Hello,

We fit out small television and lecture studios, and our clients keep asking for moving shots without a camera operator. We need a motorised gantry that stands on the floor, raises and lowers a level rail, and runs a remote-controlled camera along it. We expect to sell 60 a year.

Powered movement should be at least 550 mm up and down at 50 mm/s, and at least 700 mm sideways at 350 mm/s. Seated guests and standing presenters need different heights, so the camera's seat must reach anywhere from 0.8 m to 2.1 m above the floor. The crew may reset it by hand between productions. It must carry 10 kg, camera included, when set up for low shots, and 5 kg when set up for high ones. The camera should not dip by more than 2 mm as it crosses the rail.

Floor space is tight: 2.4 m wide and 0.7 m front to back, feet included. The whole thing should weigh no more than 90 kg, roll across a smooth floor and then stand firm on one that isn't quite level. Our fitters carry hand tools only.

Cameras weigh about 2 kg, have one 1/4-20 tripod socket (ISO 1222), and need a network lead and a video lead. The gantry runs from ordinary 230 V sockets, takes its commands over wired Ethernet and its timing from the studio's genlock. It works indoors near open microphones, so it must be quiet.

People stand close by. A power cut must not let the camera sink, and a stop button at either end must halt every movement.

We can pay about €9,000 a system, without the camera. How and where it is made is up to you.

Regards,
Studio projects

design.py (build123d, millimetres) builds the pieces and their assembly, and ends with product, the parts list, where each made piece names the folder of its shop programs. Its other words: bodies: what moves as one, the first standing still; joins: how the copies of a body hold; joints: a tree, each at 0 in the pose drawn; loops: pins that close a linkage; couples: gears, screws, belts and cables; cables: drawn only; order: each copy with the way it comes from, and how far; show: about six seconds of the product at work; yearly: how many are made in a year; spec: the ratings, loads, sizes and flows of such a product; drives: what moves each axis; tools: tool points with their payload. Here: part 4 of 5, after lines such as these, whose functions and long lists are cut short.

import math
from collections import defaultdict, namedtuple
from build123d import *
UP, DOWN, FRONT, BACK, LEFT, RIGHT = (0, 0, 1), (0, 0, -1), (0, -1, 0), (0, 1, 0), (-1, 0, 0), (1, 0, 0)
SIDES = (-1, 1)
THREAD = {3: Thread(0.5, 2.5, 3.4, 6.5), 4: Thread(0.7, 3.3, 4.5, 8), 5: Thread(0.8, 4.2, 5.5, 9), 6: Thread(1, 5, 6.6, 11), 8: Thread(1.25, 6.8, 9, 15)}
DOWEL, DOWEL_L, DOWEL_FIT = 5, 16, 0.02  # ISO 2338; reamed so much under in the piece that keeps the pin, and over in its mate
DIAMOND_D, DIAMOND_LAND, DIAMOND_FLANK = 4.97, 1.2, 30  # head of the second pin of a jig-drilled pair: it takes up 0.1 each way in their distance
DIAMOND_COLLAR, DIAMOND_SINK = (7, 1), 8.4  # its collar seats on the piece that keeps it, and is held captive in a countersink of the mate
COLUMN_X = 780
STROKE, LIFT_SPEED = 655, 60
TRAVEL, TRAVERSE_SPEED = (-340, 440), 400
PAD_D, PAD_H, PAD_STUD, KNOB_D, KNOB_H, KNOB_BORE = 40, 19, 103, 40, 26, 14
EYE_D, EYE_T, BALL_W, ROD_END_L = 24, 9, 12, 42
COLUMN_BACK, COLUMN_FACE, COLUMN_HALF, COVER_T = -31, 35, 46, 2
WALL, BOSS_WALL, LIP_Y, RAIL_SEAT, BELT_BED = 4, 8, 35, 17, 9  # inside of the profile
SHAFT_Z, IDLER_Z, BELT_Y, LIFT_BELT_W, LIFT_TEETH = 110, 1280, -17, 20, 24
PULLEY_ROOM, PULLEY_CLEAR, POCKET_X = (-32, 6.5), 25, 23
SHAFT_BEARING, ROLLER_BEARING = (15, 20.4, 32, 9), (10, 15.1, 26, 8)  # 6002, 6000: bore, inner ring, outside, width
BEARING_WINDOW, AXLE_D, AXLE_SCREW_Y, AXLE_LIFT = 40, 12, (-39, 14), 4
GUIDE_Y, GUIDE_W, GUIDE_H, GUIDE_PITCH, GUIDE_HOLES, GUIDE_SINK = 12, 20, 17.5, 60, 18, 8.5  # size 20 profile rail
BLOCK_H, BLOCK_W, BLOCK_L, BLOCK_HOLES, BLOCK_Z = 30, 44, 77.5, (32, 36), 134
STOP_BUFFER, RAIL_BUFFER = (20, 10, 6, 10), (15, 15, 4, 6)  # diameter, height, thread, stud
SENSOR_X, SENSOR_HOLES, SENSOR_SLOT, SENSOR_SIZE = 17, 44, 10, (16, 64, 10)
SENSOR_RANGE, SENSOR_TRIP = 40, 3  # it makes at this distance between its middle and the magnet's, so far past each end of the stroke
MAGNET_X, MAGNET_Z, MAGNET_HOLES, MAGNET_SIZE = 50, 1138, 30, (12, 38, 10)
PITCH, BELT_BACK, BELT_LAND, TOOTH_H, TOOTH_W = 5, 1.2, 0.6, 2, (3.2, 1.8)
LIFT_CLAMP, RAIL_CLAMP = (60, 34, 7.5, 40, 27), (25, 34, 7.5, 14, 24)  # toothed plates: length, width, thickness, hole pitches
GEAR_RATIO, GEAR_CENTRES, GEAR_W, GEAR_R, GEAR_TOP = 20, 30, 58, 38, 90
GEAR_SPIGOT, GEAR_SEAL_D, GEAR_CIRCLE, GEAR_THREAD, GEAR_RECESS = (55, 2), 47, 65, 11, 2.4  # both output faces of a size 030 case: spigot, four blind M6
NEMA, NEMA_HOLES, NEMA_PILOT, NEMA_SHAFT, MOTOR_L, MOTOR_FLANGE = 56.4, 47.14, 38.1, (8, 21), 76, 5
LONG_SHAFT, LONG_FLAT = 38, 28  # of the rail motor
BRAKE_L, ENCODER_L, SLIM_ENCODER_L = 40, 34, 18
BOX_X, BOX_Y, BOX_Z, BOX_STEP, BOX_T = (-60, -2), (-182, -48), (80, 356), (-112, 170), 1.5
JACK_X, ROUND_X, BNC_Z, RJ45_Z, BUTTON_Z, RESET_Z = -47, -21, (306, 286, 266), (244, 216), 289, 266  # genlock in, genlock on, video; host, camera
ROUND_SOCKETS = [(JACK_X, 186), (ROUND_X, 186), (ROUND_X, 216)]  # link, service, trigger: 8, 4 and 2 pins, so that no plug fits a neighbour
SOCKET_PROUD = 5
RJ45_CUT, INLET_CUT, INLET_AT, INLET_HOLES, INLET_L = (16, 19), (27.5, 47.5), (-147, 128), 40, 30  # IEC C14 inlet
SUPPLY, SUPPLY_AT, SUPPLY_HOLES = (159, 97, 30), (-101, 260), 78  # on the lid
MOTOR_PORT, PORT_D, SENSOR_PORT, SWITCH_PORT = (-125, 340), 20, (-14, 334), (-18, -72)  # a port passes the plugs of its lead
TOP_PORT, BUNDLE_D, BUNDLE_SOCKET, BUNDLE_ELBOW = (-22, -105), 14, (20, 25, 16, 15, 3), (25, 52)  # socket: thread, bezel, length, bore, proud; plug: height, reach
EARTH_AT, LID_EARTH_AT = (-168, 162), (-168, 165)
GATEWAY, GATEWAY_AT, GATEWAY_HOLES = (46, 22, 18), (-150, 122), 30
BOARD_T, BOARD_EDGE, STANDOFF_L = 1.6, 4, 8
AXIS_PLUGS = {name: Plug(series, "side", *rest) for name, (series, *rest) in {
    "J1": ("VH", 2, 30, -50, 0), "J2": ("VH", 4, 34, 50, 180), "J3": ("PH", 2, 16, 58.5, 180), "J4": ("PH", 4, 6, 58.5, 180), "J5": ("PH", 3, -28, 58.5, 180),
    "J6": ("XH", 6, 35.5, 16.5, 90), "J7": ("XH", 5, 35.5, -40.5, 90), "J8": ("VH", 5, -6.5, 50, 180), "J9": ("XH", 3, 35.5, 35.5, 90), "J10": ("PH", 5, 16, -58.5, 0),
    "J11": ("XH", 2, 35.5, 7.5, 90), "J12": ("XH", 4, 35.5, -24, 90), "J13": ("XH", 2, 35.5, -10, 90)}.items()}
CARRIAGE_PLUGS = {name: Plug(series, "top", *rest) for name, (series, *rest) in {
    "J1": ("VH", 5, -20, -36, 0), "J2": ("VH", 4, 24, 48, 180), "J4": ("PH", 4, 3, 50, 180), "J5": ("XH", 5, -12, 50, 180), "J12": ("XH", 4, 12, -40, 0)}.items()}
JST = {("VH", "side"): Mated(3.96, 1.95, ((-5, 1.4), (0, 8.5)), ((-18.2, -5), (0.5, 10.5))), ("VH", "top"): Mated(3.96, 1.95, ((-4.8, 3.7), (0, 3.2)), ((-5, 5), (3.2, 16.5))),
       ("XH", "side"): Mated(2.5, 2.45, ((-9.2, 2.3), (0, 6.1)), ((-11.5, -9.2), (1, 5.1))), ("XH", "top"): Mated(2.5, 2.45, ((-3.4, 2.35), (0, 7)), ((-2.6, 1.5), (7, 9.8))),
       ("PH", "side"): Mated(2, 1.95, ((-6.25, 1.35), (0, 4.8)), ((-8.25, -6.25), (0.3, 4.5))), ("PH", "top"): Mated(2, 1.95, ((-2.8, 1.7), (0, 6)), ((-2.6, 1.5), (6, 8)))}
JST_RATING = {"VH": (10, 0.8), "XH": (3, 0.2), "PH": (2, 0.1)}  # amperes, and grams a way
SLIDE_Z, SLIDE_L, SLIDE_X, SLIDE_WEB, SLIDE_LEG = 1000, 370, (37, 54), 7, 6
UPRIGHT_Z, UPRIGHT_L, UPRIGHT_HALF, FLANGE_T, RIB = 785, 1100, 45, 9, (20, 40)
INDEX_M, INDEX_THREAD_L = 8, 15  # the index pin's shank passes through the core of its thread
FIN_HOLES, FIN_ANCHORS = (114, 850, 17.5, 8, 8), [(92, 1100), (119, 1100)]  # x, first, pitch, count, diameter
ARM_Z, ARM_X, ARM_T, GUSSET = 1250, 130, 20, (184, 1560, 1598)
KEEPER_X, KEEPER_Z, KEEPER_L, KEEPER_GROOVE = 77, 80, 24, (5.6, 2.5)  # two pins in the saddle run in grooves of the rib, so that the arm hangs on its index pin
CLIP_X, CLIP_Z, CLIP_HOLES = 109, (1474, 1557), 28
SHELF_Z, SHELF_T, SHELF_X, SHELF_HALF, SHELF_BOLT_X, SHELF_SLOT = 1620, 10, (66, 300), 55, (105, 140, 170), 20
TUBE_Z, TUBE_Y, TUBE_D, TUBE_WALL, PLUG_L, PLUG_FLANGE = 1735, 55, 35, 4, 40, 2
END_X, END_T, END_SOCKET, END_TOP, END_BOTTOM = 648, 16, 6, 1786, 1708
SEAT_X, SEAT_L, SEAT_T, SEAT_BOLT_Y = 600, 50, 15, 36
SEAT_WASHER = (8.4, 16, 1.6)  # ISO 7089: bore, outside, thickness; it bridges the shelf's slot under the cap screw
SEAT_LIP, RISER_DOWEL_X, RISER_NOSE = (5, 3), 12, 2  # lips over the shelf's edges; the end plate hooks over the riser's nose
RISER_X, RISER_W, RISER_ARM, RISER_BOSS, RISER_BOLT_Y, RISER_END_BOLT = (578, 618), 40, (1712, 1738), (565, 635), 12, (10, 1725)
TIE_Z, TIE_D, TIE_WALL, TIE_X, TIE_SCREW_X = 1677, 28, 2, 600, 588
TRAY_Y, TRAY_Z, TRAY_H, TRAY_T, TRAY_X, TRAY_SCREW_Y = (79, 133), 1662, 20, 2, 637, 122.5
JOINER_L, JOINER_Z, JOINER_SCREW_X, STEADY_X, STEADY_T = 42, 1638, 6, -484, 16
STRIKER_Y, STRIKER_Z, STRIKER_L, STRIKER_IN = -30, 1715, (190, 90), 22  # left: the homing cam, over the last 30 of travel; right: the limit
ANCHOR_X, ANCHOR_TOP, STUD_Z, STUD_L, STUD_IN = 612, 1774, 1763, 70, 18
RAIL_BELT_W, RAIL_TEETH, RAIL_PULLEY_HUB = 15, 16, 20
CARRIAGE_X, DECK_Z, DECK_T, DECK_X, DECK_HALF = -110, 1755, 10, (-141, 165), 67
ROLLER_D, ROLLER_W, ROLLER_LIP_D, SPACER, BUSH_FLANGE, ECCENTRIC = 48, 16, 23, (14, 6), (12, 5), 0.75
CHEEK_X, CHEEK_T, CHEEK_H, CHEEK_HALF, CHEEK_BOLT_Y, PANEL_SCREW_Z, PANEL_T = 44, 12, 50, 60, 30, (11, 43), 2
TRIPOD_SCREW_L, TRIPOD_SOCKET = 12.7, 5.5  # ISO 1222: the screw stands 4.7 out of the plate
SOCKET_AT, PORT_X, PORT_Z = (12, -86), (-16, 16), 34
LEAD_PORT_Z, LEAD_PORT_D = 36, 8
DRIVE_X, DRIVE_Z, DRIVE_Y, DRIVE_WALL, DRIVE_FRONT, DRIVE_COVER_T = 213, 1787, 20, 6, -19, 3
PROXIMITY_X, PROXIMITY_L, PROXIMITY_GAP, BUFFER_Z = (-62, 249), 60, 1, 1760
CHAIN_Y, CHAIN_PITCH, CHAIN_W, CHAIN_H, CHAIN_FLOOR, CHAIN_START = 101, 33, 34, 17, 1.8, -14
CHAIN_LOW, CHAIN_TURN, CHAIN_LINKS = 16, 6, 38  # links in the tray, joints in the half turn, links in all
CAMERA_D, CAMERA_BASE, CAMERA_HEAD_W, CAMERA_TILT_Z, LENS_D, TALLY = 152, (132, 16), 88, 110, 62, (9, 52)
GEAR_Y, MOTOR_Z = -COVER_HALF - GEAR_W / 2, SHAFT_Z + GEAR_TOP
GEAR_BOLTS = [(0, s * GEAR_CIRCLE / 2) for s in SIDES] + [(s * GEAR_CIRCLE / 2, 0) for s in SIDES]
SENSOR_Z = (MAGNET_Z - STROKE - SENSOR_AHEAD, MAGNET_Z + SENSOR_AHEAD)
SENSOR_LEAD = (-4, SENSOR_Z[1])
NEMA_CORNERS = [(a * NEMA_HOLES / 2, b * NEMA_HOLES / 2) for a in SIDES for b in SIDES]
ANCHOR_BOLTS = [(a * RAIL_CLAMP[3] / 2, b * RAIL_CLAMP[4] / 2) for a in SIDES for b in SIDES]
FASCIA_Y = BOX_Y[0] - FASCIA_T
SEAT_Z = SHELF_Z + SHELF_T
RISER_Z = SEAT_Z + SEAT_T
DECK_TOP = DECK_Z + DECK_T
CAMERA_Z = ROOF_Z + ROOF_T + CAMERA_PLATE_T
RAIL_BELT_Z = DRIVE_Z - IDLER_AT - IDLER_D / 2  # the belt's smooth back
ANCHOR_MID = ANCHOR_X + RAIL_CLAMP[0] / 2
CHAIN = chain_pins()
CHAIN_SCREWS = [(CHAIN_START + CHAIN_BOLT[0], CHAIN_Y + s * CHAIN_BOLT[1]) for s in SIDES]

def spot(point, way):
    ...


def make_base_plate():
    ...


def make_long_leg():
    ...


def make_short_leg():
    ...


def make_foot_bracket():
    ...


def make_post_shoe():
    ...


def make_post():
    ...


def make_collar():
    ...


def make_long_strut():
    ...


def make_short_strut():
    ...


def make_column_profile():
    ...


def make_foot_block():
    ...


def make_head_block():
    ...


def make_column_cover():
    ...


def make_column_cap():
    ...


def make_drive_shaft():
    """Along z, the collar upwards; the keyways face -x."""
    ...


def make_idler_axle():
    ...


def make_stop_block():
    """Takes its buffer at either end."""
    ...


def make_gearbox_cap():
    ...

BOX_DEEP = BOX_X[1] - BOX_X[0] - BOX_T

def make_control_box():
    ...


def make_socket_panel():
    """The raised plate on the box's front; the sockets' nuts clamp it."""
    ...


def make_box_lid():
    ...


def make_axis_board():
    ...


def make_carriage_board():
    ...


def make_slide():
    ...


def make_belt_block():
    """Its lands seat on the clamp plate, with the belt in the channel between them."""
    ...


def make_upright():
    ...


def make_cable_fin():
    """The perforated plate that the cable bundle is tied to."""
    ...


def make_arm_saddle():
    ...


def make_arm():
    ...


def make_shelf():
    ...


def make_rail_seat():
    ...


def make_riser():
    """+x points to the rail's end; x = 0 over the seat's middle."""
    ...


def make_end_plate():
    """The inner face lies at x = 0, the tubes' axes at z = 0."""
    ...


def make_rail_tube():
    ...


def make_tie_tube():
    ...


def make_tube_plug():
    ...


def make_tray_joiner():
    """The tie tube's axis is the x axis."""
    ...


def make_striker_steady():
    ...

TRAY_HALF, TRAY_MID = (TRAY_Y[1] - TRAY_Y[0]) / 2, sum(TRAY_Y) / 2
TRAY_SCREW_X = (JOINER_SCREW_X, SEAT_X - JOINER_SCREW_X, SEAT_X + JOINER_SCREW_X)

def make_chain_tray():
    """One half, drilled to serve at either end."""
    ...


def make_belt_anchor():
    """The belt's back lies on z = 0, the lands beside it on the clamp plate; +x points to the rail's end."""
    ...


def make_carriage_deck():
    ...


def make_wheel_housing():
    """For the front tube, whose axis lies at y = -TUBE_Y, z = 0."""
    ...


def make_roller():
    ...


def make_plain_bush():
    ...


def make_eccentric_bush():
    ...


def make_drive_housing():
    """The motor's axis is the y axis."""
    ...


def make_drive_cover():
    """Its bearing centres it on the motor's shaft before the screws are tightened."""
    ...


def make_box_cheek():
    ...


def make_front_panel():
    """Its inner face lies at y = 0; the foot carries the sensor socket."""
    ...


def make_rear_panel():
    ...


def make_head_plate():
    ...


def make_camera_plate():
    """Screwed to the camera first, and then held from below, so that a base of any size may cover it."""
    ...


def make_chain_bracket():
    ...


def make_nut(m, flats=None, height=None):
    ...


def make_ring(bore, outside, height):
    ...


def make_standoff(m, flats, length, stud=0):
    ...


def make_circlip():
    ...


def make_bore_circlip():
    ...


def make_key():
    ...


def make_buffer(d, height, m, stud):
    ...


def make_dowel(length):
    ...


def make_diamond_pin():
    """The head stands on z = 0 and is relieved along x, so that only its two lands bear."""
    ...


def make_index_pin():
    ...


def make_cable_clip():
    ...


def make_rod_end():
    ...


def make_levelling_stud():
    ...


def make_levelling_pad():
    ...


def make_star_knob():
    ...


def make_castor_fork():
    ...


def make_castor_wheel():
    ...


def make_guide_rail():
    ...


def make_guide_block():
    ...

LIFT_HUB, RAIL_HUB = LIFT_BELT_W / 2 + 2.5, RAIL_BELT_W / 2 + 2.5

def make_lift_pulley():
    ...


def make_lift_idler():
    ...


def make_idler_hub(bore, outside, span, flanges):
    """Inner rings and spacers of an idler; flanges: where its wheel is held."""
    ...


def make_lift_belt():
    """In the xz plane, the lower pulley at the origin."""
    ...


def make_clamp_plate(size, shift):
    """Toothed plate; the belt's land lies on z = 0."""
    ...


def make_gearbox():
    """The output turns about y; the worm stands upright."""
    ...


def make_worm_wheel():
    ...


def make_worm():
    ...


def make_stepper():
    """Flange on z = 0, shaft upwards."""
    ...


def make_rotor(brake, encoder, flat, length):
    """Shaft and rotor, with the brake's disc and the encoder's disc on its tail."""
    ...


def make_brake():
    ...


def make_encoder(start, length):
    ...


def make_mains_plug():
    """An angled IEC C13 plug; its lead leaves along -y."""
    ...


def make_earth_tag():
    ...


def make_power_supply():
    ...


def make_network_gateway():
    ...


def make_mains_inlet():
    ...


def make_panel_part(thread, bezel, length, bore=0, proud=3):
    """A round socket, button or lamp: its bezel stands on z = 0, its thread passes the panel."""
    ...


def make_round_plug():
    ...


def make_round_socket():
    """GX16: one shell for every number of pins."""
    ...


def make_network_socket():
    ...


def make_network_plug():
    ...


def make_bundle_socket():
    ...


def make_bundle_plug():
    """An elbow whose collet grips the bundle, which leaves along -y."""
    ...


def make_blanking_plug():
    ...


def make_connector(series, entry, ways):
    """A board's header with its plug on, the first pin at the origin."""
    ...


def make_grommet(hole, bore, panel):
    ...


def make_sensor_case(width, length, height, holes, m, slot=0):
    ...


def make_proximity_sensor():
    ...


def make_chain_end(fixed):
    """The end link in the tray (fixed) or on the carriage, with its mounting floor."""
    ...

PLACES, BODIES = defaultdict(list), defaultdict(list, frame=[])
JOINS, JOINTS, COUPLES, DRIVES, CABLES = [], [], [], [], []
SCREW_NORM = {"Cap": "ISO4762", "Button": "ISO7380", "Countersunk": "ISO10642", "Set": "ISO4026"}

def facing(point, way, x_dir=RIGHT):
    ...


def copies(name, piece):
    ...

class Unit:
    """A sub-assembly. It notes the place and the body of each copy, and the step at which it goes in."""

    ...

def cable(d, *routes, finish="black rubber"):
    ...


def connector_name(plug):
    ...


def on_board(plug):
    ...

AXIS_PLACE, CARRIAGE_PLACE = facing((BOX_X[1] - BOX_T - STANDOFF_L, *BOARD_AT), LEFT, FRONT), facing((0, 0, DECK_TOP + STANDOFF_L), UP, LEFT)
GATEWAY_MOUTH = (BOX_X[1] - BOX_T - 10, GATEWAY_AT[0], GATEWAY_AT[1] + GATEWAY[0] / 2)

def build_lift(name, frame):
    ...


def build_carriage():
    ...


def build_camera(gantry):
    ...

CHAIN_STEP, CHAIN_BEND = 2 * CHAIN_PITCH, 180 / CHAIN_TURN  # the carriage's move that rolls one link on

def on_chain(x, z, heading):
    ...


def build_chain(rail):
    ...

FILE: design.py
def build_rail():
    rail, track = Unit("rail", body="lift"), Unit("track", body="lift")
    ends = [(s, Rot(0, 0, 90 - 90 * s)) for s in SIDES]
    rail.put("Tie tube", Pos(0, 0, TIE_Z))
    for piece, x in (("Tray joiner", 0), ("Striker steady", STEADY_X)):
        rail.put(piece, Pos(x, 0, TIE_Z), way=LEFT, travel=x + TIE_X + JOINER_L)
        rail.screws("Set", 6, 6, [(x, -RISER_W / 2, TIE_Z)], BACK)
    for s, turn in ends:
        riser = rail.put("Riser", turn * Pos(SEAT_X, 0, RISER_Z), way=(s, 0, 0))
        rail.locators(riser, [(s * SEAT_X + a * RISER_DOWEL_X, 0, RISER_Z) for a in SIDES], UP)
        rail.screws("Set", 6, 6, [(s * TIE_SCREW_X, -s * RISER_W / 2, TIE_Z)], (0, s, 0))
        rail.put("Rail seat", Pos(s * SEAT_X, 0, SEAT_Z), way=DOWN)
        rail.screws("Cap", 6, 20, [(s * SEAT_X, a * RISER_BOLT_Y, SEAT_Z + 7) for a in SIDES], UP)
        rail.put("Chain tray", Pos(0, TRAY_MID, TRAY_Z) * turn)
        rail.screws("Button", 4, 10, [(s * x, TRAY_SCREW_Y, TRAY_Z + TRAY_T) for x in TRAY_SCREW_X], DOWN)
    rail.put("Chain start", Pos(CHAIN_PITCH, 0, 0) * on_chain(*CHAIN[0]))
    rail.screws("Button", 4, 10, [(x, y, TRAY_Z + TRAY_T + CHAIN_FLOOR) for x, y in CHAIN_SCREWS], DOWN)

    for y in SIDES:
        tube = track.part(f"tube {len(PLACES['Rail tube']) + 1}", Pos(0, y * TUBE_Y, TUBE_Z))
        pipe = tube.put("Rail tube")
        for s in SIDES:
            JOINS.append([tube.put("Tube plug", spot((s * (END_X + END_SOCKET - PLUG_L), 0, 0), (s, 0, 0)), way=(s, 0, 0)), pipe, "glue"])
        track.fit(tube)
    track.fit(build_carriage(), LEFT, 900)
    for s, turn in ends:
        track.put("End plate", turn * Pos(END_X, 0, TUBE_Z), way=(s, 0, 0))
        track.screws("Button", 8, 30, [(s * (END_X + END_T), y * TUBE_Y, TUBE_Z) for y in SIDES], (-s, 0, 0))
    rail.fit(track, travel=200)
    for s, turn in ends:
        rail.screws("Button", 6, 30, [(s * (END_X + END_T), y * RISER_END_BOLT[0], RISER_END_BOLT[1]) for y in SIDES], (-s, 0, 0))
        rail.put("Limit rod" if s > 0 else "Homing rod", spot((s * (END_X + STRIKER_IN), STRIKER_Y, STRIKER_Z), (s, 0, 0)), way=(s, 0, 0), travel=max(STRIKER_L) + 20)
        rail.nuts("Thin nut M8", [(s * (END_X + END_T), STRIKER_Y, STRIKER_Z)], (-s, 0, 0))
        JOINS.append(["Rail belt-1", rail.put("Rail belt clamp", turn * Pos(ANCHOR_MID, 0, RAIL_BELT_Z - BELT_BACK - BELT_LAND)), "clamp"])
    rail.lace("Rail belt", Pos(0, 0, RAIL_BELT_Z))
    for s, turn in ends:
        rail.put("Belt anchor", turn * Pos(ANCHOR_MID, 0, RAIL_BELT_Z))
        rail.screws("Cap", 4, 35, [(s * ANCHOR_MID + x, y, ANCHOR_TOP) for x, y in ANCHOR_BOLTS], DOWN)
        rail.put("Thin nut M8", spot((s * END_X, 0, STUD_Z), (-s, 0, 0)))  # locks the stud, and takes the buffer's blow into the end plate
        rail.put("Tension stud", spot((s * (ANCHOR_X + RAIL_CLAMP[0] - STUD_IN + STUD_L), 0, STUD_Z), (s, 0, 0)), way=(s, 0, 0), travel=STUD_L + 20)
        rail.nuts("Thin nut M8", [(s * (END_X + END_T), 0, STUD_Z)], (-s, 0, 0), 50)
    build_chain(rail)
    return rail


JOINTS += [{"name": "lift", "type": "slide", "on": "frame", "moves": "lift", "at": [RAIL_SEAT - COLUMN_X, GUIDE_Y, SLIDE_Z], "axis": list(UP), "range": [-STROKE, 0]},
           {"name": "traverse", "type": "slide", "on": "lift", "moves": "carriage", "at": [CARRIAGE_X, -TUBE_Y, TUBE_Z], "axis": list(RIGHT), "range": list(TRAVEL)}]
GANTRY = Unit("gantry")
LIFTS = [build_lift(name, Rot(0, 0, turn) * Pos(-COLUMN_X, 0, 0)) for name, turn in (("left", 0), ("right", 180))]
for unit in LIFTS:
    GANTRY.fit(unit, travel=2000)
GANTRY.fit(build_rail(), travel=300)
for unit in LIFTS:
    unit.steps = GANTRY.steps
    unit.put("Wing screw", facing((COLUMN_X - SEAT_X, -SEAT_BOLT_Y, SHELF_Z), DOWN), way=DOWN, body="lift")
    unit.put("Washer M8", spot((COLUMN_X - SEAT_X, SEAT_BOLT_Y, SHELF_Z), DOWN), way=DOWN, body="lift")
    unit.screws("Cap", 8, 25, [(COLUMN_X - SEAT_X, SEAT_BOLT_Y, SHELF_Z - SEAT_WASHER[2])], UP, "lift")
for n, (unit, cap, jacks) in enumerate(zip(LIFTS, ("Blanking plug", "Bundle plug"), (RJ45_Z[:1], RJ45_Z)), 1):
    JOINS.append([unit.put(cap, Pos(*TOP_PORT, BOX_Z[1] + BUNDLE_SOCKET[4]), travel=12), f"Bundle socket-{n}", "snap"])
    unit.put("Network plug", *[facing((JACK_X, FASCIA_Y + 2, z), FRONT) for z in jacks], way=FRONT)
build_camera(GANTRY)
ARCH_TIE, ARCH_D = (CARRIAGE_X + 140, CHAIN_Y, 1856), 13.4  # holds the three leads that arch from the chain to the camera and the carriage's box
GANTRY.lace("Cable tie", facing(ARCH_TIE, RIGHT, BACK), "carriage")


# ---------------------------------------------------------------- wiring
# Supply rails, in each lift:
#   90 to 240 V, 3 A at most: inlet (two-pole switch, fuse in the live core) -> power supply; earth -> stud on the lid -> supply and box.
#   24 V, 6.5 A: power supply -> J1 of the axis board -> F1, 6.3 A. Every thinner circuit has a fuse of its own:
#     F2, 0.5 A: regulator, gateway (J10), the stop button's light.     F3, 0.25 A: the stop loop (J6, J7).
#   Motor supply: 24 V -> relay K1 -> transistor Q2, which closes after the contact and limits the inrush to 5 A. It feeds the two bridges
#     (J2: stepper, 2.8 A peak a phase, half that at rest), the brake (F5, 0.5 A; J3: 0.25 A, it closes without current) and the carriage (F4, 2.5 A; J8).
#   5 V, 0.3 A: regulator U1 -> controller, ready relay K2, bus transceiver, encoder (J4), limit switches (J5), reset button (J11), trigger (J13) and genlock input (J9).
# Stop: K1 and Q2 of each lift are held on by the OTHER lift's 24 V, through both stop buttons, both ready relays and the crossed floor link (J7).
#   A button, a parted link, a dead supply, a blown fuse or a bridge's fault in either lift thus cuts all three motors and closes both brakes.
#   The loop also holds on Q5 in the brake's return, so a sinking lift's motor cannot keep its own brake open by feeding the motor supply.
#   The ready relays then stay open until reset is pressed and each controller has seen the voltage fall behind its K1 and its Q2.
# Bus: RS-485 from the left lift (terminated by SW1) through the right lift and its J8 to the carriage (terminated). The host's Ethernet reaches it
#   through either gateway; J12 is for service. Genlock loops through the two upper BNC sockets, and SW2 terminates it in the last box.
#   A pull-down keeps each transceiver off the bus while its controller is in reset.
# Carriage: 24 V and the bus go from the right box's top socket up the bundle and through the drag chain to J1 of the carriage board, which drives
#   the rail stepper (J2), reads its encoder (J4) and both proximity sensors (J5; F2, 0.5 A), and passes the bus to the camera (J12). The camera's network
#   lead, which also powers it (PoE, 48 V, 0.5 A), and its video lead take the same way to the lower RJ45 and BNC sockets. The left top socket is blanked.
def at_plug(board, plug, pin=None, out=10):
    """The end of a lead: a point in front of a connector, and the point where it enters; in the middle of the row, if no pin is named."""
    pitch, _, _, (ys, zs) = JST[plug.series, plug.entry]
    x = pitch * (pin - 1 if pin else (plug.ways - 1) / 2)
    ends = [(x, ys[0] - far, sum(zs) / 2) if plug.entry == "side" else (x, sum(ys) / 2, zs[1] + far) for far in (out, 0)]
    return [tuple((board * on_board(plug) * Pos(*end)).position) for end in ends]


def twin(lift, start, apart, points, ends):
    """Two cores side by side, each from its own terminal to its own pin."""
    for s, end in zip(SIDES, ends):
        cable(1.2, lift.route(tuple(Vector(start) + Vector(apart) * s * 2.5), *[[v + s * 0.45 for v in point] for point in points], *end))


def wire_lift(lift):
    r, (lid, wall), front, top = lift.route, BOX_X, FASCIA_Y, BOX_Z[1]
    plug = lambda name, pin=None, out=6: at_plug(AXIS_PLACE, AXIS_PLUGS[name], pin, out)
    inlet = lambda dy: [(lid + INLET_L - 5, INLET_AT[0] + dy, INLET_AT[1] + INLET_CUT[1] / 2 + dz) for dz in (-0.1, 7)]
    foot = SUPPLY_AT[1] - SUPPLY[0] / 2
    terminal = lambda y: [(lid + BOX_T + 20, y, foot + dz) for dz in (-5, 4, 14)]
    for dy, y, colour in ((2, -144, "brown"), (9, -137, "blue")):
        cable(2.5, r(*inlet(dy), *terminal(y)), finish=colour + " plastic")
    lid_tag, box_tag = (lid + BOX_T + 4.2, LID_EARTH_AT[0] + 10, LID_EARTH_AT[1]), (wall - BOX_T - 4.2, EARTH_AT[0] - 10, EARTH_AT[1])
    cable(2.5, r(*inlet(-7), (-42, -155, 167), lid_tag), finish="green plastic")
    cable(2.5, r(lid_tag, (-51, -146, 163), (-43, -133, 166), *terminal(-130)), finish="green plastic")
    # The earth strap and the 24 V leads hang in loops, so that the lid can be laid beside the box
    cable(2.5, r(lid_tag, (-47, -164, 157), (-43, -173, 140), (-42, -174, 116), (-30, -174, 102), (-17, -174, 116), (-14, -175, 148), box_tag), finish="green plastic")
    for pin, y, colour in ((1, -123, "red"), (2, -116.5, "black")):
        cable(2.5, r(*terminal(y)[::-1], (-43, y - 2, 150), (-44, y - 3, 114), (-31, y - 4, 100), (-19, y - 5, 114), (-18, -125 - 3 * pin, 150), *plug("J1", pin)), finish=colour + " plastic")
    (x, y, z), side = GATEWAY_MOUTH, GATEWAY_AT[0] + GATEWAY[1] / 2
    cable(3, r((x + 3, side, 130), (x + 3, side + 8, 133), (x + 1, side + 18, 150), *plug("J10")))
    cable(4, r((x, y, z + 20), (x - 2, y - 2, z + 32), (-25, -156, 205), (-29, -160, 232), (JACK_X + RJ45_CUT[0] / 2, -165, RJ45_Z[0])))

    (y, z), motor = MOTOR_PORT, GEAR_Y - NEMA / 2
    fork = (wall - 6, y, z)
    cable(6, r((wall + 26, motor, z), (wall + 15, y + 4.5, z), (wall + 2, y + 0.3, z), fork))
    cable(3, r(fork, (-15.5, y - 0.5, z - 6), *plug("J2")))
    cable(2, r(fork, (-13, y + 5, z - 5), *plug("J3")))
    cable(2, r(fork, (-11, y + 7, z - 5), (-12, -107, 331), *plug("J4")))
    under = lambda dx, dy: (TOP_PORT[0] + dx, TOP_PORT[1] + dy, top - BUNDLE_SOCKET[2])
    cable(3, r(under(0, 5), (-21, -93, 332), (-19, -87, 325), plug("J8")[1]))
    for dy, x, y, z in ((-5, JACK_X, front + 14, BNC_Z[2]), (0, JACK_X + RJ45_CUT[0] / 2, front + 20, RJ45_Z[1])):  # video and network of the camera
        cable(3, r(under(-2, dy), (-24.5, -110 + dy, 332), (-25, -123 + dy, 327), (-25.5, -147, 322), (-32, -156, 306), (-34, -156, z + 26), (x + 4, y + 5, z + 6), (x, y, z)))

    (x, z), (port_x, port_z) = SENSOR_LEAD, SENSOR_PORT
    twin(lift, (SENSOR_X - SENSOR_SIZE[0] / 2 + 1, -54, z), UP, [(x + 4, -54, z), (x, -49, z), (x, -40, z), (x, -35, z - 14), (x, -35, z - 60), (port_x + 5, -34, 420), (port_x, -34, port_z + 14),
         (port_x, -40, port_z), (port_x, -51, port_z), (port_x - 1, -62, port_z - 1)], [plug("J5", 1), plug("J5", 3)])
    twin(lift, (SENSOR_X - SENSOR_SIZE[0] / 2 + 1, -54, SENSOR_Z[0]), UP, [(-8, -60, 450), (-42, -70, 436), (-56, -74, 420), (-40, -74, 402), (-21, -72, 380), (*SWITCH_PORT, top + 4), (*SWITCH_PORT, top - 8)],
         [plug("J5", 2), plug("J5", 3)])
    for z, depth, name, pins in ((BUTTON_Z - 5, 24, "J6", (1, 2)), (BUTTON_Z, 24, "J6", (3, 4)), (BUTTON_Z + 5, 24, "J6", (5, 6)), (RESET_Z, 16, "J11", (1, 2))):  # two contacts, the light, reset
        twin(lift, (ROUND_X, front + depth - 1, z), RIGHT, [(ROUND_X + 1, front + depth + 4, z - 2)], [plug(name, pin, 4) for pin in pins])
    for z, pin in zip(BNC_Z, (2.5, 1.5)):
        cable(2, r((JACK_X, front + 14, z), (JACK_X + 6, front + 23, z), *plug("J9", pin, 4)))
    for (x, z), name in zip(ROUND_SOCKETS, ("J7", "J12", "J13")):
        mouth_x, mouth_y, mouth_z = plug(name)[1]
        cable(2.5, r((x, front + 10, z), (x + 1, front + 18, z + 5), (mouth_x - 1, mouth_y - 9, mouth_z - 5), (mouth_x, mouth_y, mouth_z)))


def wire_gantry():
    left, right = LIFTS
    floor, link, plug, jack = GANTRY.route, ROUND_SOCKETS[0], FASCIA_Y - SOCKET_PROUD - 36, FASCIA_Y - 18
    across = lambda dy, z: floor((-510, dy - 85, z), (-410, dy - 90, z), (0, dy + 12, z), (420, dy + 88, z), (620, dy + 146, z))
    cable(10, left.route((link[0], plug, link[1]), (link[0] + 14, plug - 24, 180), (8, -243, 155), (48, -200, 110), (105, -145, 66), (140, -112, 55), (190, -84, 20)), across(0, 5)[:-1],
          right.route((190, -110, 6), (110, -185, 10), (40, -255, 55), (-15, -282, 130), (link[0] + 4, plug - 32, 178), (link[0], plug, link[1])))
    mains = lambda lift, *lead: lift.route((BOX_X[0] - 11, INLET_AT[0], INLET_AT[1] - 42), *lead)
    cable(7, mains(left, (-68, -140, 60), (-45, -95, 22), (20, -60, 3.5), (150, -62, 3.5)), across(9, 3.5), floor((820, 150, 3.5), (1050, 150, 3.5), (1300, 60, 3.5)))
    cable(7, mains(right, (-84, -152, 68), (-190, -195, 32)), floor((1075, 195, 6), (1200, 150, 3.5), (1310, 90, 3.5)))
    for z, dy in zip(RJ45_Z, (0, 12)):
        cable(6, right.route((JACK_X, jack, z), (JACK_X - 8, jack - 22 - dy, z - 16), (JACK_X - 26, -232 - dy, 125)),
              floor((897, 222 + dy, 74), (973, 225 + dy, 36), (1075, 212 + dy, 7), (1200, 170 + dy, 3), (1320, 110 + dy, 3)))
    cable(4, left.route((JACK_X, jack, RJ45_Z[0]), (JACK_X + 8, jack - 16, 228), (-24, -208, 150), (-5, -194, 70), (-15, -110, 20)),
          floor((-870, -80, 2), (-918, -125, 2), (-915, -205, 2), (-859, -264, 2), (-760, -223, 2), (-645, -112, 2)), across(-8, 2), floor((820, 140, 2), (1050, 140, 2), (1295, 50, 2)))

    # The bundle is gripped by its plug's collet and the arm's clips, and led by a releasable tie on the fin. The loop beside the motor is the slack for
    # the arm's highest setting, and takes up the stroke; its points there are fixed
    (a, z), (b, _), face, clip_y = *FIN_ANCHORS, -RIB[1] / 2, -ARM_T / 2 - BUNDLE_D / 2
    cable(2, right.route((a, face + 1, z), (a, face - 8, z), ((a + b) / 2, face - 21, z), (b, face - 8, z), (b, face + 1, z), body="lift"), finish="black plastic")
    x, y, z = TOP_PORT[0], TOP_PORT[1] - BUNDLE_ELBOW[1], BOX_Z[1] + BUNDLE_SOCKET[4] + BUNDLE_ELBOW[0]
    cable(BUNDLE_D, right.route((x, y, z), (x + 1, y - 24, z - 2), (-12, -218, 356), (4, -232, 290), (16, -232, 150), (20, -219, 108), (27, -184, 91), (34, -149, 108), (37, -136, 150),
                                (40, -133, 345), (58, -105, 470), (84, -60, 630)),
          right.route((103, -38, 860), (106, -32, FIN_ANCHORS[0][1]), (108, -31, 1245), (CLIP_X, clip_y - 1, 1400), *[(CLIP_X, clip_y, z + s * 8) for z in CLIP_Z for s in SIDES], (CLIP_X, clip_y - 1, 1580), body="lift"))
    car, floor_z = Unit("", Pos(CARRIAGE_X, 0, 0), "carriage").route, CHAIN[0][1]
    port, rear, top = DECK_TOP + PORT_Z, CAMERA_BASE[0] / 2, CHAIN[-1][1]
    into_box = lambda x: [(x + 4, 84, port + 12), (x, 68, port + 1), (x, CHEEK_HALF, port), (x, 53, port)]
    on_deck = lambda name: at_plug(CARRIAGE_PLACE, CARRIAGE_PLUGS[name])[1:]
    tied = lambda dy, dz: [(ARCH_TIE[0] - CARRIAGE_X + dx, ARCH_TIE[1] + dy, ARCH_TIE[2] + dz) for dx in (5, -5)]
    ends = {-7: [*tied(-3.05, -1.8), (60, 94, 1846), *into_box(PORT_X[1])], 0: [*tied(0, 3.5), (60, 101, 1860), (16, 88, 1842), (12, rear - 1, CAMERA_Z + 8)],
            7: [*tied(3.05, -1.8), (30, 112, 1852), (-8, 92, 1840), (-10, rear - 1, CAMERA_Z + 8)]}
    for dy, end in ends.items():
        y, middles = CHAIN_Y + dy, [((a[0] + b[0]) / 2, (a[1] + b[1]) / 2) for a, b in zip(CHAIN, CHAIN[1:])]
        cable(6, right.route((CLIP_X + dy / 2, clip_y - 1, 1580), (CLIP_X - dy / 2, -40, 1603), (104 - dy, -78 - dy, 1616), (116 - dy, -y - 2, 1648), (135, -y, floor_z), body="lift"),
              GANTRY.route(*[(x, y, floor_z - 5) for x in (590, 550, 160, 120)], (20, y, floor_z), body="lift"),
              [(f"link {k + 1}", [round(x, 3), y, round(z, 3)]) for k, (x, z) in enumerate(middles)], car((158, y, top), (181, y, top + 24), (166, y, top + 48), *end))
    fork = (CHEEK_X - 14, 0, port)
    cable(2.5, car(into_box(PORT_X[1])[-1], (15, 45, port + 1), (14, 39, port - 2), *on_deck("J1")))
    cable(3, car(fork, (12, -8, port + 1), (-9, -34, port + 6), (-16, -45, port + 1), *on_deck("J2")))
    cable(2.5, car(fork, (14, -12, port - 1), (4, -37, port - 1), (0, -47, port - 6), *on_deck("J4")))
    cable(6, car(fork, (CHEEK_X - 6, 0, port), (CHEEK_X + 14, 0, port), (90, 3, 1806), (130, 18, 1836), (176, 50, 1856), (DRIVE_X - 4, 88, 1844), (DRIVE_X, 104, DRIVE_Z + NEMA / 2)))
    cable(4, car(*on_deck("J12"), (PORT_X[0], 44, port - 6), *into_box(PORT_X[0])[:0:-1], (PORT_X[0] - 4, 82, 1814), (PORT_X[0] - 9, 79, 1832), (PORT_X[0] - 12, rear - 6, CAMERA_Z + 9)))
    x, y = SOCKET_AT
    cable(3, car((x, y, DECK_TOP + 10), (x, y + 5, port - 4), (x, -CHEEK_HALF - 6, DECK_TOP + LEAD_PORT_Z), (x, 1 - CHEEK_HALF, DECK_TOP + LEAD_PORT_Z), (x + 1.5, -51.5, port - 4), *on_deck("J5")))
    tail, tip = DECK_TOP - SOCKET_PROUD - 36, STRIKER_Z + 4 + PROXIMITY_GAP + PROXIMITY_L
    for s, at, over in zip(SIDES, PROXIMITY_X, ([(-65, -55, 1795)], [(68, -50, 1792), (90, -31, 1801), (190, -32, 1803)])):
        cable(2.5, car((x + s, y, tail), (x + s * 8, y - 2, tail - 26), (s * 44, y - 4, tail - 38), (s * 65, y - 6, 1705), (s * 66, y - 6, 1745), (s * 66, y + 4, 1783), *over, (at - s * 4, STRIKER_Y - 3, tip + 17), (at, STRIKER_Y, tip)))


for unit in LIFTS:
    wire_lift(unit)
wire_gantry()


def shot(links, lift, pan, tilt):
    bent = lambda k, n: CHAIN_BEND * (CHAIN_LOW - n <= k < CHAIN_LOW - n + CHAIN_TURN)
    chain = {f"link {k + 1}": bent(k, links) - bent(k, 0) for k in range(CHAIN_LINKS) if k not in (CHAIN_LOW + 1, CHAIN_LINKS - 10)}
    return {"move": {"traverse": links * CHAIN_STEP, "lift": lift, "pan": pan, "tilt": tilt, **chain}, "seconds": 0.5, "steady": True}


SHOW = [shot(links, -drop * STROKE / 100, -8 * links, drop / 3 - 10 * (drop > 0)) for links, drop in zip((1, 2, 3, 2, 1, 0, -1, -2, -3, -2, -1, 0), (7, 25, 50, 75, 93, 100, 93, 75, 50, 25, 7, 0))]

# ---------------------------------------------------------------- pieces
BAR, SHEET, PROFILE = "aluminium 6061-T6", "aluminium 5052-H32", "aluminium 6063-T6"
BLACK, SILVER = "black anodised", "aluminium"


def made(material, finish, *names):
    return {name: {"folder": name.lower().replace(" ", "_"), "material": material, "finish": finish} for name in names}


def bought(name, material, finish, grams, *threads, **more):
    return {"bought": name, "material": material, "finish": finish, "grams": grams, **({"threads": list(threads)} if threads else {}), **more}


def thread(male, d, start, end, pitch=None):
    start, end = [[0, 0, p] if isinstance(p, (int, float)) else list(p) for p in (start, end)]
    return {"male": male, "d": d, "pitch": pitch or THREAD[d].pitch, "from": start, "to": end}


def clamp_threads(size):
    return [thread(False, 4, (a * size[3] / 2, b * size[4] / 2, 0), (a * size[3] / 2, b * size[4] / 2, -size[2])) for a in SIDES for b in SIDES]


def screw_entry(name):
    kind, _, size = name.split()
    return {"bought": f"{SCREW_NORM[kind]} {size}", "finish": "stainless steel"}


STEEL, PLASTIC, RUBBER, NICKEL = ("steel C45", "zinc steel"), ("PA6", "black plastic"), ("rubber", "black rubber"), ("brass C360", "nickel")
CASTOR, FOOT, GUIDE = "swivel castor 28, stem M8 x 18", "levelling foot 40, M8 x 103", "profile rail and carriage 20, standard, 1089 long, 17.8 kN"
GEARBOX = "worm gearbox size 030, 20:1, hollow shaft 14, output faces with spigot 55 and 4 x M6 on 65, NEMA 23 flange"
LIFT_MOTOR = "closed-loop stepper motor NEMA 23, 1.9 N m, 2.8 A, with 24 V spring brake 2 N m and encoder"
RAIL_MOTOR = "closed-loop stepper motor NEMA 23, 1.9 N m, 2.8 A, shaft 8 x 38, with encoder"
LIFT_IDLER, RAIL_IDLER = "toothed idler HTD 5M, 24 teeth, 20 wide, on ball bearings, bore 12", "smooth idler 32 x 18 on needle bearings, bore 5"
RAIL_BELT, CHAIN_NAME, GX16 = "timing belt HTD 5M, 15 wide, open, 1370 long", "drag chain 13 x 26, pitch 33", "GX aviation connector 16 mm, 8 pins, 125 V, 4 A, socket and plug"
HYBRID = "push-pull hybrid connector IP66, 4 contacts 8 A, 8 for data, 1 coaxial"
CAMERA = "PTZ studio camera with pan and tilt motors, PoE 48 V 24 W"
PIECES = {
    **made(BAR, BLACK, "Base plate", "Long leg", "Short leg", "Foot bracket", "Post shoe", "Post", "Collar", "Long strut", "Short strut", "Foot block", "Head block", "Column cap",
           "Gearbox cap", "Cable fin", "Arm saddle", "Arm", "Shelf", "Rail seat", "Riser", "End plate", "Rail tube", "Tie tube", "Tray joiner", "Striker steady", "Belt anchor",
           "Carriage deck", "Wheel housing", "Drive housing", "Drive cover", "Box cheek", "Head plate", "Camera plate", "Chain bracket"),
    **made(BAR, SILVER, "Slide", "Belt block", "Stop block", "Tube plug"),
    **made(PROFILE, SILVER, "Column profile"),
    **made(PROFILE, BLACK, "Upright"),
    **made(SHEET, BLACK, "Column cover", "Control box", "Socket panel", "Box lid", "Chain tray", "Front panel", "Rear panel"),
    **made("steel C45", "blackened steel", "Drive shaft", "Idler axle"),
    **made("stainless steel 303", "stainless steel", "Plain bush", "Eccentric bush"),
    **made("acetal (POM)", "white plastic", "Roller"),
    **made("FR4", "green", "Axis board", "Carriage board"),
    **{name: screw_entry(name) for name in PLACES if " screw M" in name},
    **{f"Nut M{m}": {"bought": f"ISO4032 M{m}"} for m in (3, 4)},
    "Lock nut M5": {"bought": "ISO7040 M5"},
    **{name: {"bought": f"ISO2338 {DOWEL}x{length}"} for name, length in (("Dowel", DOWEL_L), ("Keeper pin", KEEPER_L))},
    **{f"Washer M{m}": {"bought": f"ISO7089 M{m}"} for m in (3, 8)},
    "Thin nut M8": {"bought": "ISO4035 M8"},
    "Sensor nut": {"bought": "ISO4035 M8x1"},
    **{name: {"bought": f"ROD M8x{length}"} for name, length in zip(("Homing rod", "Limit rod", "Tension stud"), (*STRIKER_L, STUD_L))},  # grade 8.8
    **{f"Shaft bearing {ring}": {"bought": "BEARING 6002"} for ring in ("inner", "outer")},
    **{f"Roller bearing {ring}": {"bought": "BEARING 6000"} for ring in ("inner", "outer")},
    **{f"Steady bearing {ring}": {"bought": "BEARING 698"} for ring in ("inner", "outer")},
    "Diamond pin": bought(f"diamond locating pin, hardened and ground, shank {DOWEL} m6 x 8, collar {DIAMOND_COLLAR[0]} x {DIAMOND_COLLAR[1]}, head {DIAMOND_D} x 7", "bearing steel 100Cr6", "steel", 2),
    "Roller spacer": bought("spacer sleeve 10 x 14 x 6", *STEEL, 3.5),
    "Circlip": bought("shaft circlip DIN 471 15 x 1, groove 14.3 x 1.1", "spring steel", "blackened steel", 0.7, flexible=True),
    "Bore circlip": bought("bore circlip DIN 472 26 x 1.2, groove 27.2 x 1.3", "spring steel", "blackened steel", 1.6, flexible=True),
    "Key": bought("parallel key DIN 6885 A 5 x 5 x 25", "steel C45", "steel", 4.7),
    "Rod end": bought("rod end M8, male, bore 8", *STEEL, 32, thread(True, 8, -17, -ROD_END_L)),
    "Castor fork": bought(CASTOR, *STEEL, 45, thread(True, 8, 0, 18)),
    "Castor wheel": bought(CASTOR, "PA6", "grey plastic", 12),
    "Levelling stud": bought(FOOT, "steel C45", "blackened steel", 48, thread(True, 8, PAD_H, PAD_H + PAD_STUD)),
    "Levelling pad": bought(FOOT, *PLASTIC, 11),
    "Star knob": bought("star knob 40, M8 blind insert", *PLASTIC, 20, thread(False, 8, 0, KNOB_BORE + 1)),
    "Guide rail": bought(GUIDE, "bearing steel 100Cr6", "steel", 2400),
    "Guide block": bought(GUIDE, "bearing steel 100Cr6", "steel", 300,
                          *[thread(False, 5, (BLOCK_H, y, z), (BLOCK_H - 6, y, z)) for y, z in [(a * BLOCK_HOLES[0] / 2, b * BLOCK_HOLES[1] / 2) for a in SIDES for b in SIDES]]),
    "Stop buffer": bought("rubber buffer 20 x 10, stud M6", *RUBBER, 9, thread(True, STOP_BUFFER[2], 0, -STOP_BUFFER[3])),
    "Rail buffer": bought("rubber buffer 15 x 15, stud M4", *RUBBER, 4, thread(True, RAIL_BUFFER[2], 0, -RAIL_BUFFER[3])),
    "Lift pulley": bought("timing pulley HTD 5M, 24 teeth, 20 wide, bore 15 with keyway", BAR, SILVER, 68, thread(False, 4, (-9.8, 0, LIFT_HUB + 4), (-14, 0, LIFT_HUB + 4))),
    "Lift idler": bought(LIFT_IDLER, BAR, SILVER, 55),
    "Lift idler hub": bought(LIFT_IDLER, "bearing steel 100Cr6", "steel", 42),
    "Lift belt": bought("timing belt HTD 5M, 20 wide, steel cord, open, 2460 long", *RUBBER, 190, flexible=True),
    "Lift belt clamp": bought("belt clamp plate HTD 5M, 20 wide, steel, tapped M4", *STEEL, 98, *clamp_threads(LIFT_CLAMP)),
    "Rail belt": bought(RAIL_BELT, *RUBBER, 75, flexible=True),
    "Rail belt loop": bought(RAIL_BELT, *RUBBER, 6, flexible=True),
    "Rail belt clamp": bought("belt clamp plate HTD 5M, 15 wide, steel, tapped M4", *STEEL, 39, *clamp_threads(RAIL_CLAMP)),
    "Rail pulley": bought("timing pulley HTD 5M, 16 teeth, 15 wide, bore 8", BAR, SILVER, 25, thread(False, 4, (4, 0, RAIL_HUB + 3), (RAIL_PULLEY_HUB / 2, 0, RAIL_HUB + 3))),
    "Rail idler": bought(RAIL_IDLER, BAR, SILVER, 37),
    "Rail idler hub": bought(RAIL_IDLER, "bearing steel 100Cr6", "steel", 6),

    "Gearbox": bought(GEARBOX, "aluminium A380", SILVER, 950, *[thread(False, 5, (GEAR_CENTRES + x, y, GEAR_TOP), (GEAR_CENTRES + x, y, GEAR_TOP - 14)) for x, y in NEMA_CORNERS],
                      *[thread(False, 6, (x, s * GEAR_W / 2, z), (x, s * (GEAR_W / 2 - GEAR_THREAD), z)) for x, z in GEAR_BOLTS for s in SIDES]),
    "Worm": bought(GEARBOX, "case-hardening steel 16MnCr5", "steel", 145),
    "Worm wheel": bought(GEARBOX, "phosphor bronze", "bronze", 370),
    "Lift motor": bought(LIFT_MOTOR, "mild steel S235", "black paint", 760),
    "Lift rotor": bought(LIFT_MOTOR, "steel C45", "steel", 370),
    "Lift brake": bought(LIFT_MOTOR, "mild steel S235", "black paint", 450),
    "Lift encoder": bought(LIFT_MOTOR, *PLASTIC, 70),
    "Rail motor": bought(RAIL_MOTOR, "mild steel S235", "black paint", 760),
    "Rail rotor": bought(RAIL_MOTOR, "steel C45", "steel", 317),
    "Rail encoder": bought(RAIL_MOTOR, *PLASTIC, 40),
    "Limit switch": bought(f"magnetic limit switch 5-24 V, flat case with slots, makes within {SENSOR_RANGE} mm of its magnet, middle to middle", *PLASTIC, 14),
    "Switch magnet": bought("actuating magnet in a flat case", *PLASTIC, 12),
    "Proximity sensor": bought("inductive proximity sensor M8 x 60, 2 mm, 24 V, NPN open collector", *NICKEL, 16, thread(True, 8, 0.5, PROXIMITY_L - 4, 1)),
    "Power supply": bought("switch-mode power supply in a vented case with terminal cover, 85-264 V to 24 V, 6.5 A, 150 W", SHEET, SILVER, 480, *[thread(False, 3, (0, s * SUPPLY_HOLES / 2, 0), (0, s * SUPPLY_HOLES / 2, 5)) for s in SIDES]),
    "Network gateway": bought("serial device server module, Ethernet to RS-485, 9-36 V, 1 W", *PLASTIC, 22, *[thread(False, 3, (s * GATEWAY_HOLES / 2, 0, 0), (s * GATEWAY_HOLES / 2, 0, 5)) for s in SIDES]),
    "Mains inlet": bought("mains inlet module IEC C14 with two-pole switch and slow 3.15 A fuse, 250 V, with insulating boot", *PLASTIC, 33),
    "Mains plug": bought("IEC C13 plug, angled, 10 A", *PLASTIC, 30),
    "Serrated washer": bought("serrated lock washer DIN 6798 A 4.3", "spring steel", "zinc steel", 0.14),
    "Earth tag": bought("ring terminal M4, bare", "copper", "tin", 0.7),
    "Sync socket": bought("BNC panel socket, 75 ohm", *NICKEL, 9, thread(True, 9.5, 0, -14, 0.8)),
    "Sync socket nut": bought("panel nut 3/8-32", *NICKEL, 1.3, thread(False, 9.5, 0, 2.3, 0.8)),
    "Round socket": bought(GX16, *NICKEL, 13, thread(True, 16, 0, -10, 1)),
    "Round plug": bought(GX16, *NICKEL, 26),
    "Service socket": bought("GX aviation connector 16 mm, 4 pins, 125 V, 5 A, panel socket", *NICKEL, 13, thread(True, 16, 0, -10, 1)),
    "Trigger socket": bought("GX aviation connector 16 mm, 2 pins, 125 V, 7 A, panel socket", *NICKEL, 13, thread(True, 16, 0, -10, 1)),
    "Panel nut": bought("panel nut M16 x 1", *NICKEL, 2.8, thread(False, 16, 0, 3, 1)),
    "Stop button": bought("latching stop button 16 mm, two break contacts, blue light 24 V, 3 A", "stainless steel 304", "#2050e0 plastic", 18, thread(True, 16, 0, -24, 1)),
    "Reset button": bought("push button 8 mm, one make contact, 24 V, 1 A", "brass C360", "nickel", 4, thread(True, 8, 0, -16, 1)),
    "Network socket": bought("RJ45 panel socket, snap-in, its terminals at the side", "PC", "grey plastic", 8),
    "Network plug": bought("RJ45 plug with boot", "PC", "black plastic", 3),
    "Bundle socket": bought(HYBRID + ", panel socket M20 x 1", *NICKEL, 32, thread(True, BUNDLE_SOCKET[0], 0, -BUNDLE_SOCKET[2], 1)),
    "Bundle socket nut": bought("panel nut M20 x 1", *NICKEL, 4.5, thread(False, BUNDLE_SOCKET[0], 0, 3, 1)),
    "Bundle plug": bought(HYBRID + ", elbow plug with collet for 14 mm cable", *NICKEL, 130),
    "Blanking plug": bought(HYBRID + ", blanking plug", *NICKEL, 15),
    **{connector_name(plug): bought(f"JST {plug.series} connector, {plug.ways} ways, {plug.entry} entry, header and plug, {JST_RATING[plug.series][0]} A", "PA6", "white plastic",
                                    round(plug.ways * JST_RATING[plug.series][1], 1)) for plug in (*AXIS_PLUGS.values(), *CARRIAGE_PLUGS.values())},
    "Panel grommet": bought("split rubber grommet 20 / 6.5, neck 2", *RUBBER, 2.4),
    "Cheek grommet": bought("split rubber grommet 20 / 6.5, neck 12", *RUBBER, 5.8),
    "Column grommet": bought("rubber grommet 8 / 5, neck 6", *RUBBER, 0.5),
    "Box grommet": bought("rubber grommet 8 / 5, neck 7.5", *RUBBER, 0.5),
    "Lead grommet": bought("rubber grommet 8 / 5", *RUBBER, 0.3),
    "Motor grommet": bought("split rubber grommet 20 / 6.5, neck 1.5", *RUBBER, 2.2),
    "Switch grommet": bought("rubber grommet 8 / 3", *RUBBER, 0.4),
    "Lid pillar": bought("hexagon standoff M4 x 55, female", *NICKEL, 15, thread(False, 4, 0, 55)),
    "Board standoff": bought("hexagon standoff M3 x 8, female", *NICKEL, 1.3, thread(False, 3, 0, STANDOFF_L)),
    "Deck standoff": bought("hexagon standoff M3 x 8, male and female", *NICKEL, 1.7, thread(False, 3, 1, STANDOFF_L), thread(True, 3, 0, -6)),
    "Index pin": bought(f"screw-in index pin 5, M{INDEX_M}", "stainless steel 303", "blackened steel", 16, thread(True, INDEX_M, 0, INDEX_THREAD_L)),
    "Cable clip": bought("saddle clip that grips 14 mm cable, two holes", *PLASTIC, 2),
    "Cable tie": bought("releasable tie 4.8 x 150, black nylon", *PLASTIC, 0.8),
    "Thumb screw": bought("knurled thumb screw M5 x 12, with collar, head 20 x 11.5", "steel C45", "blackened steel", 16, thread(True, 5, 0, -12)),
    "Wing screw": bought("plastic wing screw 34, M8 x 25", *PLASTIC, 18, thread(True, 8, 0, -25)),
    "Chain start": bought(CHAIN_NAME, *PLASTIC, 4),
    "Chain link": bought(CHAIN_NAME, *PLASTIC, 5),
    "Chain end": bought(CHAIN_NAME, *PLASTIC, 4),
    "Camera base": bought(CAMERA, "ABS", "light grey plastic", 450, thread(False, 6.35, 0, TRIPOD_SOCKET, 1.27)),
    "Camera yoke": bought(CAMERA, "ABS", "light grey plastic", 650),
    "Camera head": bought(CAMERA, "ABS", "light grey plastic", 900),
    "Tripod screw": bought("tripod screw 1/4-20 x 1/2", "stainless steel 304", "stainless steel", 4, thread(True, 6.35, 0, -TRIPOD_SCREW_L, 1.27)),
}
PIECES["End plate"]["threads"] = [thread(False, 8, (0, s * STRIKER_Y, STRIKER_Z - TUBE_Z), (END_T, s * STRIKER_Y, STRIKER_Z - TUBE_Z)) for s in SIDES]
PIECES["Belt anchor"]["threads"] = [thread(False, 8, *[(RAIL_CLAMP[0] / 2 - depth, 0, STUD_Z - RAIL_BELT_Z) for depth in (0, STUD_IN)])]

if __name__ == "__main__":
    assembly = Compound(children=[
        *copies("Base plate", make_base_plate()),  # Base plate
        *copies("Foot bracket", make_foot_bracket()),  # Foot bracket
        *copies("Short leg", make_short_leg()),  # Short leg
        *copies("Long leg", make_long_leg()),  # Long leg
        *copies("Post shoe", make_post_shoe()),  # Post shoe
        *copies("Post", make_post()),  # Post
        *copies("Collar", make_collar()),  # Collar
        *copies("Column profile", make_column_profile()),  # Column profile
        *copies("Foot block", make_foot_block()),  # Foot block
        *copies("Drive shaft", make_drive_shaft()),  # Drive shaft
        *copies("Head block", make_head_block()),  # Head block
        *copies("Idler axle", make_idler_axle()),  # Idler axle
        *copies("Stop block", make_stop_block()),  # Stop block
        *copies("Belt block", make_belt_block()),  # Belt block
        *copies("Slide", make_slide()),  # Slide
        *copies("Column cover", make_column_cover()),  # Column cover
        *copies("Column cap", make_column_cap()),  # Column cap
        *copies("Gearbox cap", make_gearbox_cap()),  # Gearbox cap
        *copies("Control box", make_control_box()),  # Control box
        *copies("Socket panel", make_socket_panel()),  # Socket panel
        *copies("Box lid", make_box_lid()),  # Box lid
        *copies("Axis board", make_axis_board()),  # Axis board
        *copies("Carriage board", make_carriage_board()),  # Carriage board
        *copies("Short strut", make_short_strut()),  # Short strut
        *copies("Long strut", make_long_strut()),  # Long strut
        *copies("Upright", make_upright()),  # Upright
        *copies("Cable fin", make_cable_fin()),  # Cable fin
        *copies("Arm", make_arm()),  # Arm
        *copies("Arm saddle", make_arm_saddle()),  # Arm saddle
        *copies("Shelf", make_shelf()),  # Shelf
        *copies("Tie tube", make_tie_tube()),  # Tie tube
        *copies("Tray joiner", make_tray_joiner()),  # Tray joiner
        *copies("Striker steady", make_striker_steady()),  # Striker steady
        *copies("Riser", make_riser()),  # Riser
        *copies("Rail seat", make_rail_seat()),  # Rail seat
        *copies("Chain tray", make_chain_tray()),  # Chain tray
        *copies("Rail tube", make_rail_tube()),  # Rail tube
        *copies("Tube plug", make_tube_plug()),  # Tube plug
        *copies("Carriage deck", make_carriage_deck()),  # Carriage deck
        *copies("Wheel housing", make_wheel_housing()),  # Wheel housing
        *copies("Roller", make_roller()),  # Roller
        *copies("Plain bush", make_plain_bush()),  # Plain bush
        *copies("Eccentric bush", make_eccentric_bush()),  # Eccentric bush
        *copies("Drive housing", make_drive_housing()),  # Drive housing
        *copies("Drive cover", make_drive_cover()),  # Drive cover
        *copies("Chain bracket", make_chain_bracket()),  # Chain bracket
        *copies("Box cheek", make_box_cheek()),  # Box cheek
        *copies("Front panel", make_front_panel()),  # Front panel
        *copies("Rear panel", make_rear_panel()),  # Rear panel
        *copies("Head plate", make_head_plate()),  # Head plate
        *copies("End plate", make_end_plate()),  # End plate
        *copies("Belt anchor", make_belt_anchor()),  # Belt anchor
        *copies("Camera plate", make_camera_plate()),  # Camera plate
        *copies("Castor fork", make_castor_fork()),  # Castor fork
        *copies("Castor wheel", make_castor_wheel()),  # Castor wheel
        *copies("Levelling stud", make_levelling_stud()),  # Levelling stud
        *copies("Levelling pad", make_levelling_pad()),  # Levelling pad
        *copies("Star knob", make_star_knob()),  # Star knob
        *copies("Guide rail", make_guide_rail()),  # Guide rail
        *copies("Guide block", make_guide_block()),  # Guide block
        *copies("Stop buffer", make_buffer(*STOP_BUFFER)),  # Stop buffer
        *copies("Lift pulley", make_lift_pulley()),  # Lift pulley
        *copies("Shaft bearing inner", make_ring(*SHAFT_BEARING[:2], SHAFT_BEARING[3])),  # Shaft bearing inner
        *copies("Shaft bearing outer", make_ring(SHAFT_BEARING[1] + 0.1, *SHAFT_BEARING[2:])),  # Shaft bearing outer
        *copies("Key", make_key()),  # Key
        *copies("Dowel", make_dowel(DOWEL_L)),  # Dowel
        *copies("Diamond pin", make_diamond_pin()),  # Diamond pin
        *copies("Keeper pin", make_dowel(KEEPER_L)),  # Keeper pin
        *copies("Circlip", make_circlip()),  # Circlip
        *copies("Lift idler", make_lift_idler()),  # Lift idler
        *copies("Lift idler hub", make_idler_hub(AXLE_D, 18, [y - BELT_Y + gap for y, gap in zip(PULLEY_ROOM, (0.1, -0.1))], LIFT_HUB)),  # Lift idler hub
        *copies("Lift belt clamp", make_clamp_plate(LIFT_CLAMP, PITCH / 2)),  # Lift belt clamp
        *copies("Lift belt", make_lift_belt()),  # Lift belt
        *copies("Limit switch", make_sensor_case(*SENSOR_SIZE, SENSOR_HOLES, 4, SENSOR_SLOT)),  # Limit switch
        *copies("Column grommet", make_grommet(LEAD_PORT_D, 5, COVER_T + WALL)),  # Column grommet
        *copies("Switch magnet", make_sensor_case(*MAGNET_SIZE, MAGNET_HOLES, 3)),  # Switch magnet
        *copies("Worm", make_worm()),  # Worm
        *copies("Worm wheel", make_worm_wheel()),  # Worm wheel
        *copies("Gearbox", make_gearbox()),  # Gearbox
        *copies("Box grommet", make_grommet(LEAD_PORT_D, 5, BOX_T + COVER_T + WALL)),  # Box grommet
        *copies("Power supply", make_power_supply()),  # Power supply
        *copies("Washer M3", make_ring(3.2, 7, 0.5)),  # Washer M3
        *copies("Washer M8", make_ring(*SEAT_WASHER)),  # Washer M8
        *copies("Panel nut", make_nut(16, 19, 3)),  # Panel nut
        *copies("Round socket", make_round_socket()),  # Round socket
        *copies("Service socket", make_round_socket()),  # Service socket
        *copies("Trigger socket", make_round_socket()),  # Trigger socket
        *copies("Stop button", make_panel_part(16, 18, 24)),  # Stop button
        *copies("Sensor nut", make_nut(8)),  # Sensor nut
        *copies("Reset button", make_panel_part(8, 10, 16)),  # Reset button
        *copies("Sync socket nut", make_nut(9.5, 12.7, 2.3)),  # Sync socket nut
        *copies("Sync socket", make_panel_part(9.5, 13, 14, 7, 12)),  # Sync socket
        *copies("Network socket", make_network_socket()),  # Network socket
        *copies("Round plug", make_round_plug()),  # Round plug
        *copies("Network plug", make_network_plug()),  # Network plug
        *copies("Bundle socket nut", make_nut(BUNDLE_SOCKET[0], 24, 3)),  # Bundle socket nut
        *copies("Bundle socket", make_bundle_socket()),  # Bundle socket
        *copies("Bundle plug", make_bundle_plug()),  # Bundle plug
        *copies("Blanking plug", make_blanking_plug()),  # Blanking plug
        *copies("Connector VH2 side", make_connector("VH", "side", 2)),  # Connector VH2 side
        *copies("Connector VH4 side", make_connector("VH", "side", 4)),  # Connector VH4 side
        *copies("Connector VH5 side", make_connector("VH", "side", 5)),  # Connector VH5 side
        *copies("Connector XH2 side", make_connector("XH", "side", 2)),  # Connector XH2 side
        *copies("Connector XH3 side", make_connector("XH", "side", 3)),  # Connector XH3 side
        *copies("Connector XH4 side", make_connector("XH", "side", 4)),  # Connector XH4 side
        *copies("Connector XH5 side", make_connector("XH", "side", 5)),  # Connector XH5 side
        *copies("Connector XH6 side", make_connector("XH", "side", 6)),  # Connector XH6 side
        *copies("Connector PH2 side", make_connector("PH", "side", 2)),  # Connector PH2 side
        *copies("Connector PH3 side", make_connector("PH", "side", 3)),  # Connector PH3 side
        *copies("Connector PH4 side", make_connector("PH", "side", 4)),  # Connector PH4 side
        *copies("Connector PH5 side", make_connector("PH", "side", 5)),  # Connector PH5 side
        *copies("Connector VH4 top", make_connector("VH", "top", 4)),  # Connector VH4 top
        *copies("Connector VH5 top", make_connector("VH", "top", 5)),  # Connector VH5 top
        *copies("Connector XH4 top", make_connector("XH", "top", 4)),  # Connector XH4 top
        *copies("Connector XH5 top", make_connector("XH", "top", 5)),  # Connector XH5 top
        *copies("Connector PH4 top", make_connector("PH", "top", 4)),  # Connector PH4 top
        *copies("Switch grommet", make_grommet(LEAD_PORT_D, 3, BOX_T)),  # Switch grommet
        *copies("Motor grommet", make_grommet(PORT_D, 6.5, BOX_T)),  # Motor grommet
        *copies("Serrated washer", make_ring(4.3, 8, 0.5)),  # Serrated washer
        *copies("Nut M4", make_nut(4)),  # Nut M4
        *copies("Earth tag", make_earth_tag()),  # Earth tag
        *copies("Lid pillar", make_standoff(4, 7, BOX_DEEP - BOX_T)),  # Lid pillar
        *copies("Board standoff", make_standoff(3, 5.5, STANDOFF_L)),  # Board standoff
        *copies("Network gateway", make_network_gateway()),  # Network gateway
        *copies("Mains inlet", make_mains_inlet()),  # Mains inlet
        *copies("Nut M3", make_nut(3)),  # Nut M3
        *copies("Mains plug", make_mains_plug()),  # Mains plug
        *copies("Lift motor", make_stepper()),  # Lift motor
        *copies("Lift rotor", make_rotor(BRAKE_L, ENCODER_L, NEMA_SHAFT[1], NEMA_SHAFT[1])),  # Lift rotor
        *copies("Lift brake", make_brake()),  # Lift brake
        *copies("Lift encoder", make_encoder(MOTOR_L + BRAKE_L, ENCODER_L)),  # Lift encoder
        *copies("Thin nut M8", make_nut(8)),  # Thin nut M8
        *copies("Rod end", make_rod_end()),  # Rod end
        *copies("Index pin", make_index_pin()),  # Index pin
        *copies("Cable clip", make_cable_clip()),  # Cable clip
        *copies("Chain start", make_chain_end(True)),  # Chain start
        *copies("Proximity sensor", make_proximity_sensor()),  # Proximity sensor
        *copies("Roller bearing outer", make_ring(ROLLER_BEARING[1] + 0.1, *ROLLER_BEARING[2:])),  # Roller bearing outer
        *copies("Roller bearing inner", make_ring(*ROLLER_BEARING[:2], ROLLER_BEARING[3])),  # Roller bearing inner
        *copies("Bore circlip", make_bore_circlip()),  # Bore circlip
        *copies("Roller spacer", make_ring(ROLLER_BEARING[0], *SPACER)),  # Roller spacer
        *copies("Rail motor", make_stepper()),  # Rail motor
        *copies("Rail rotor", make_rotor(0, SLIM_ENCODER_L, LONG_FLAT, LONG_SHAFT)),  # Rail rotor
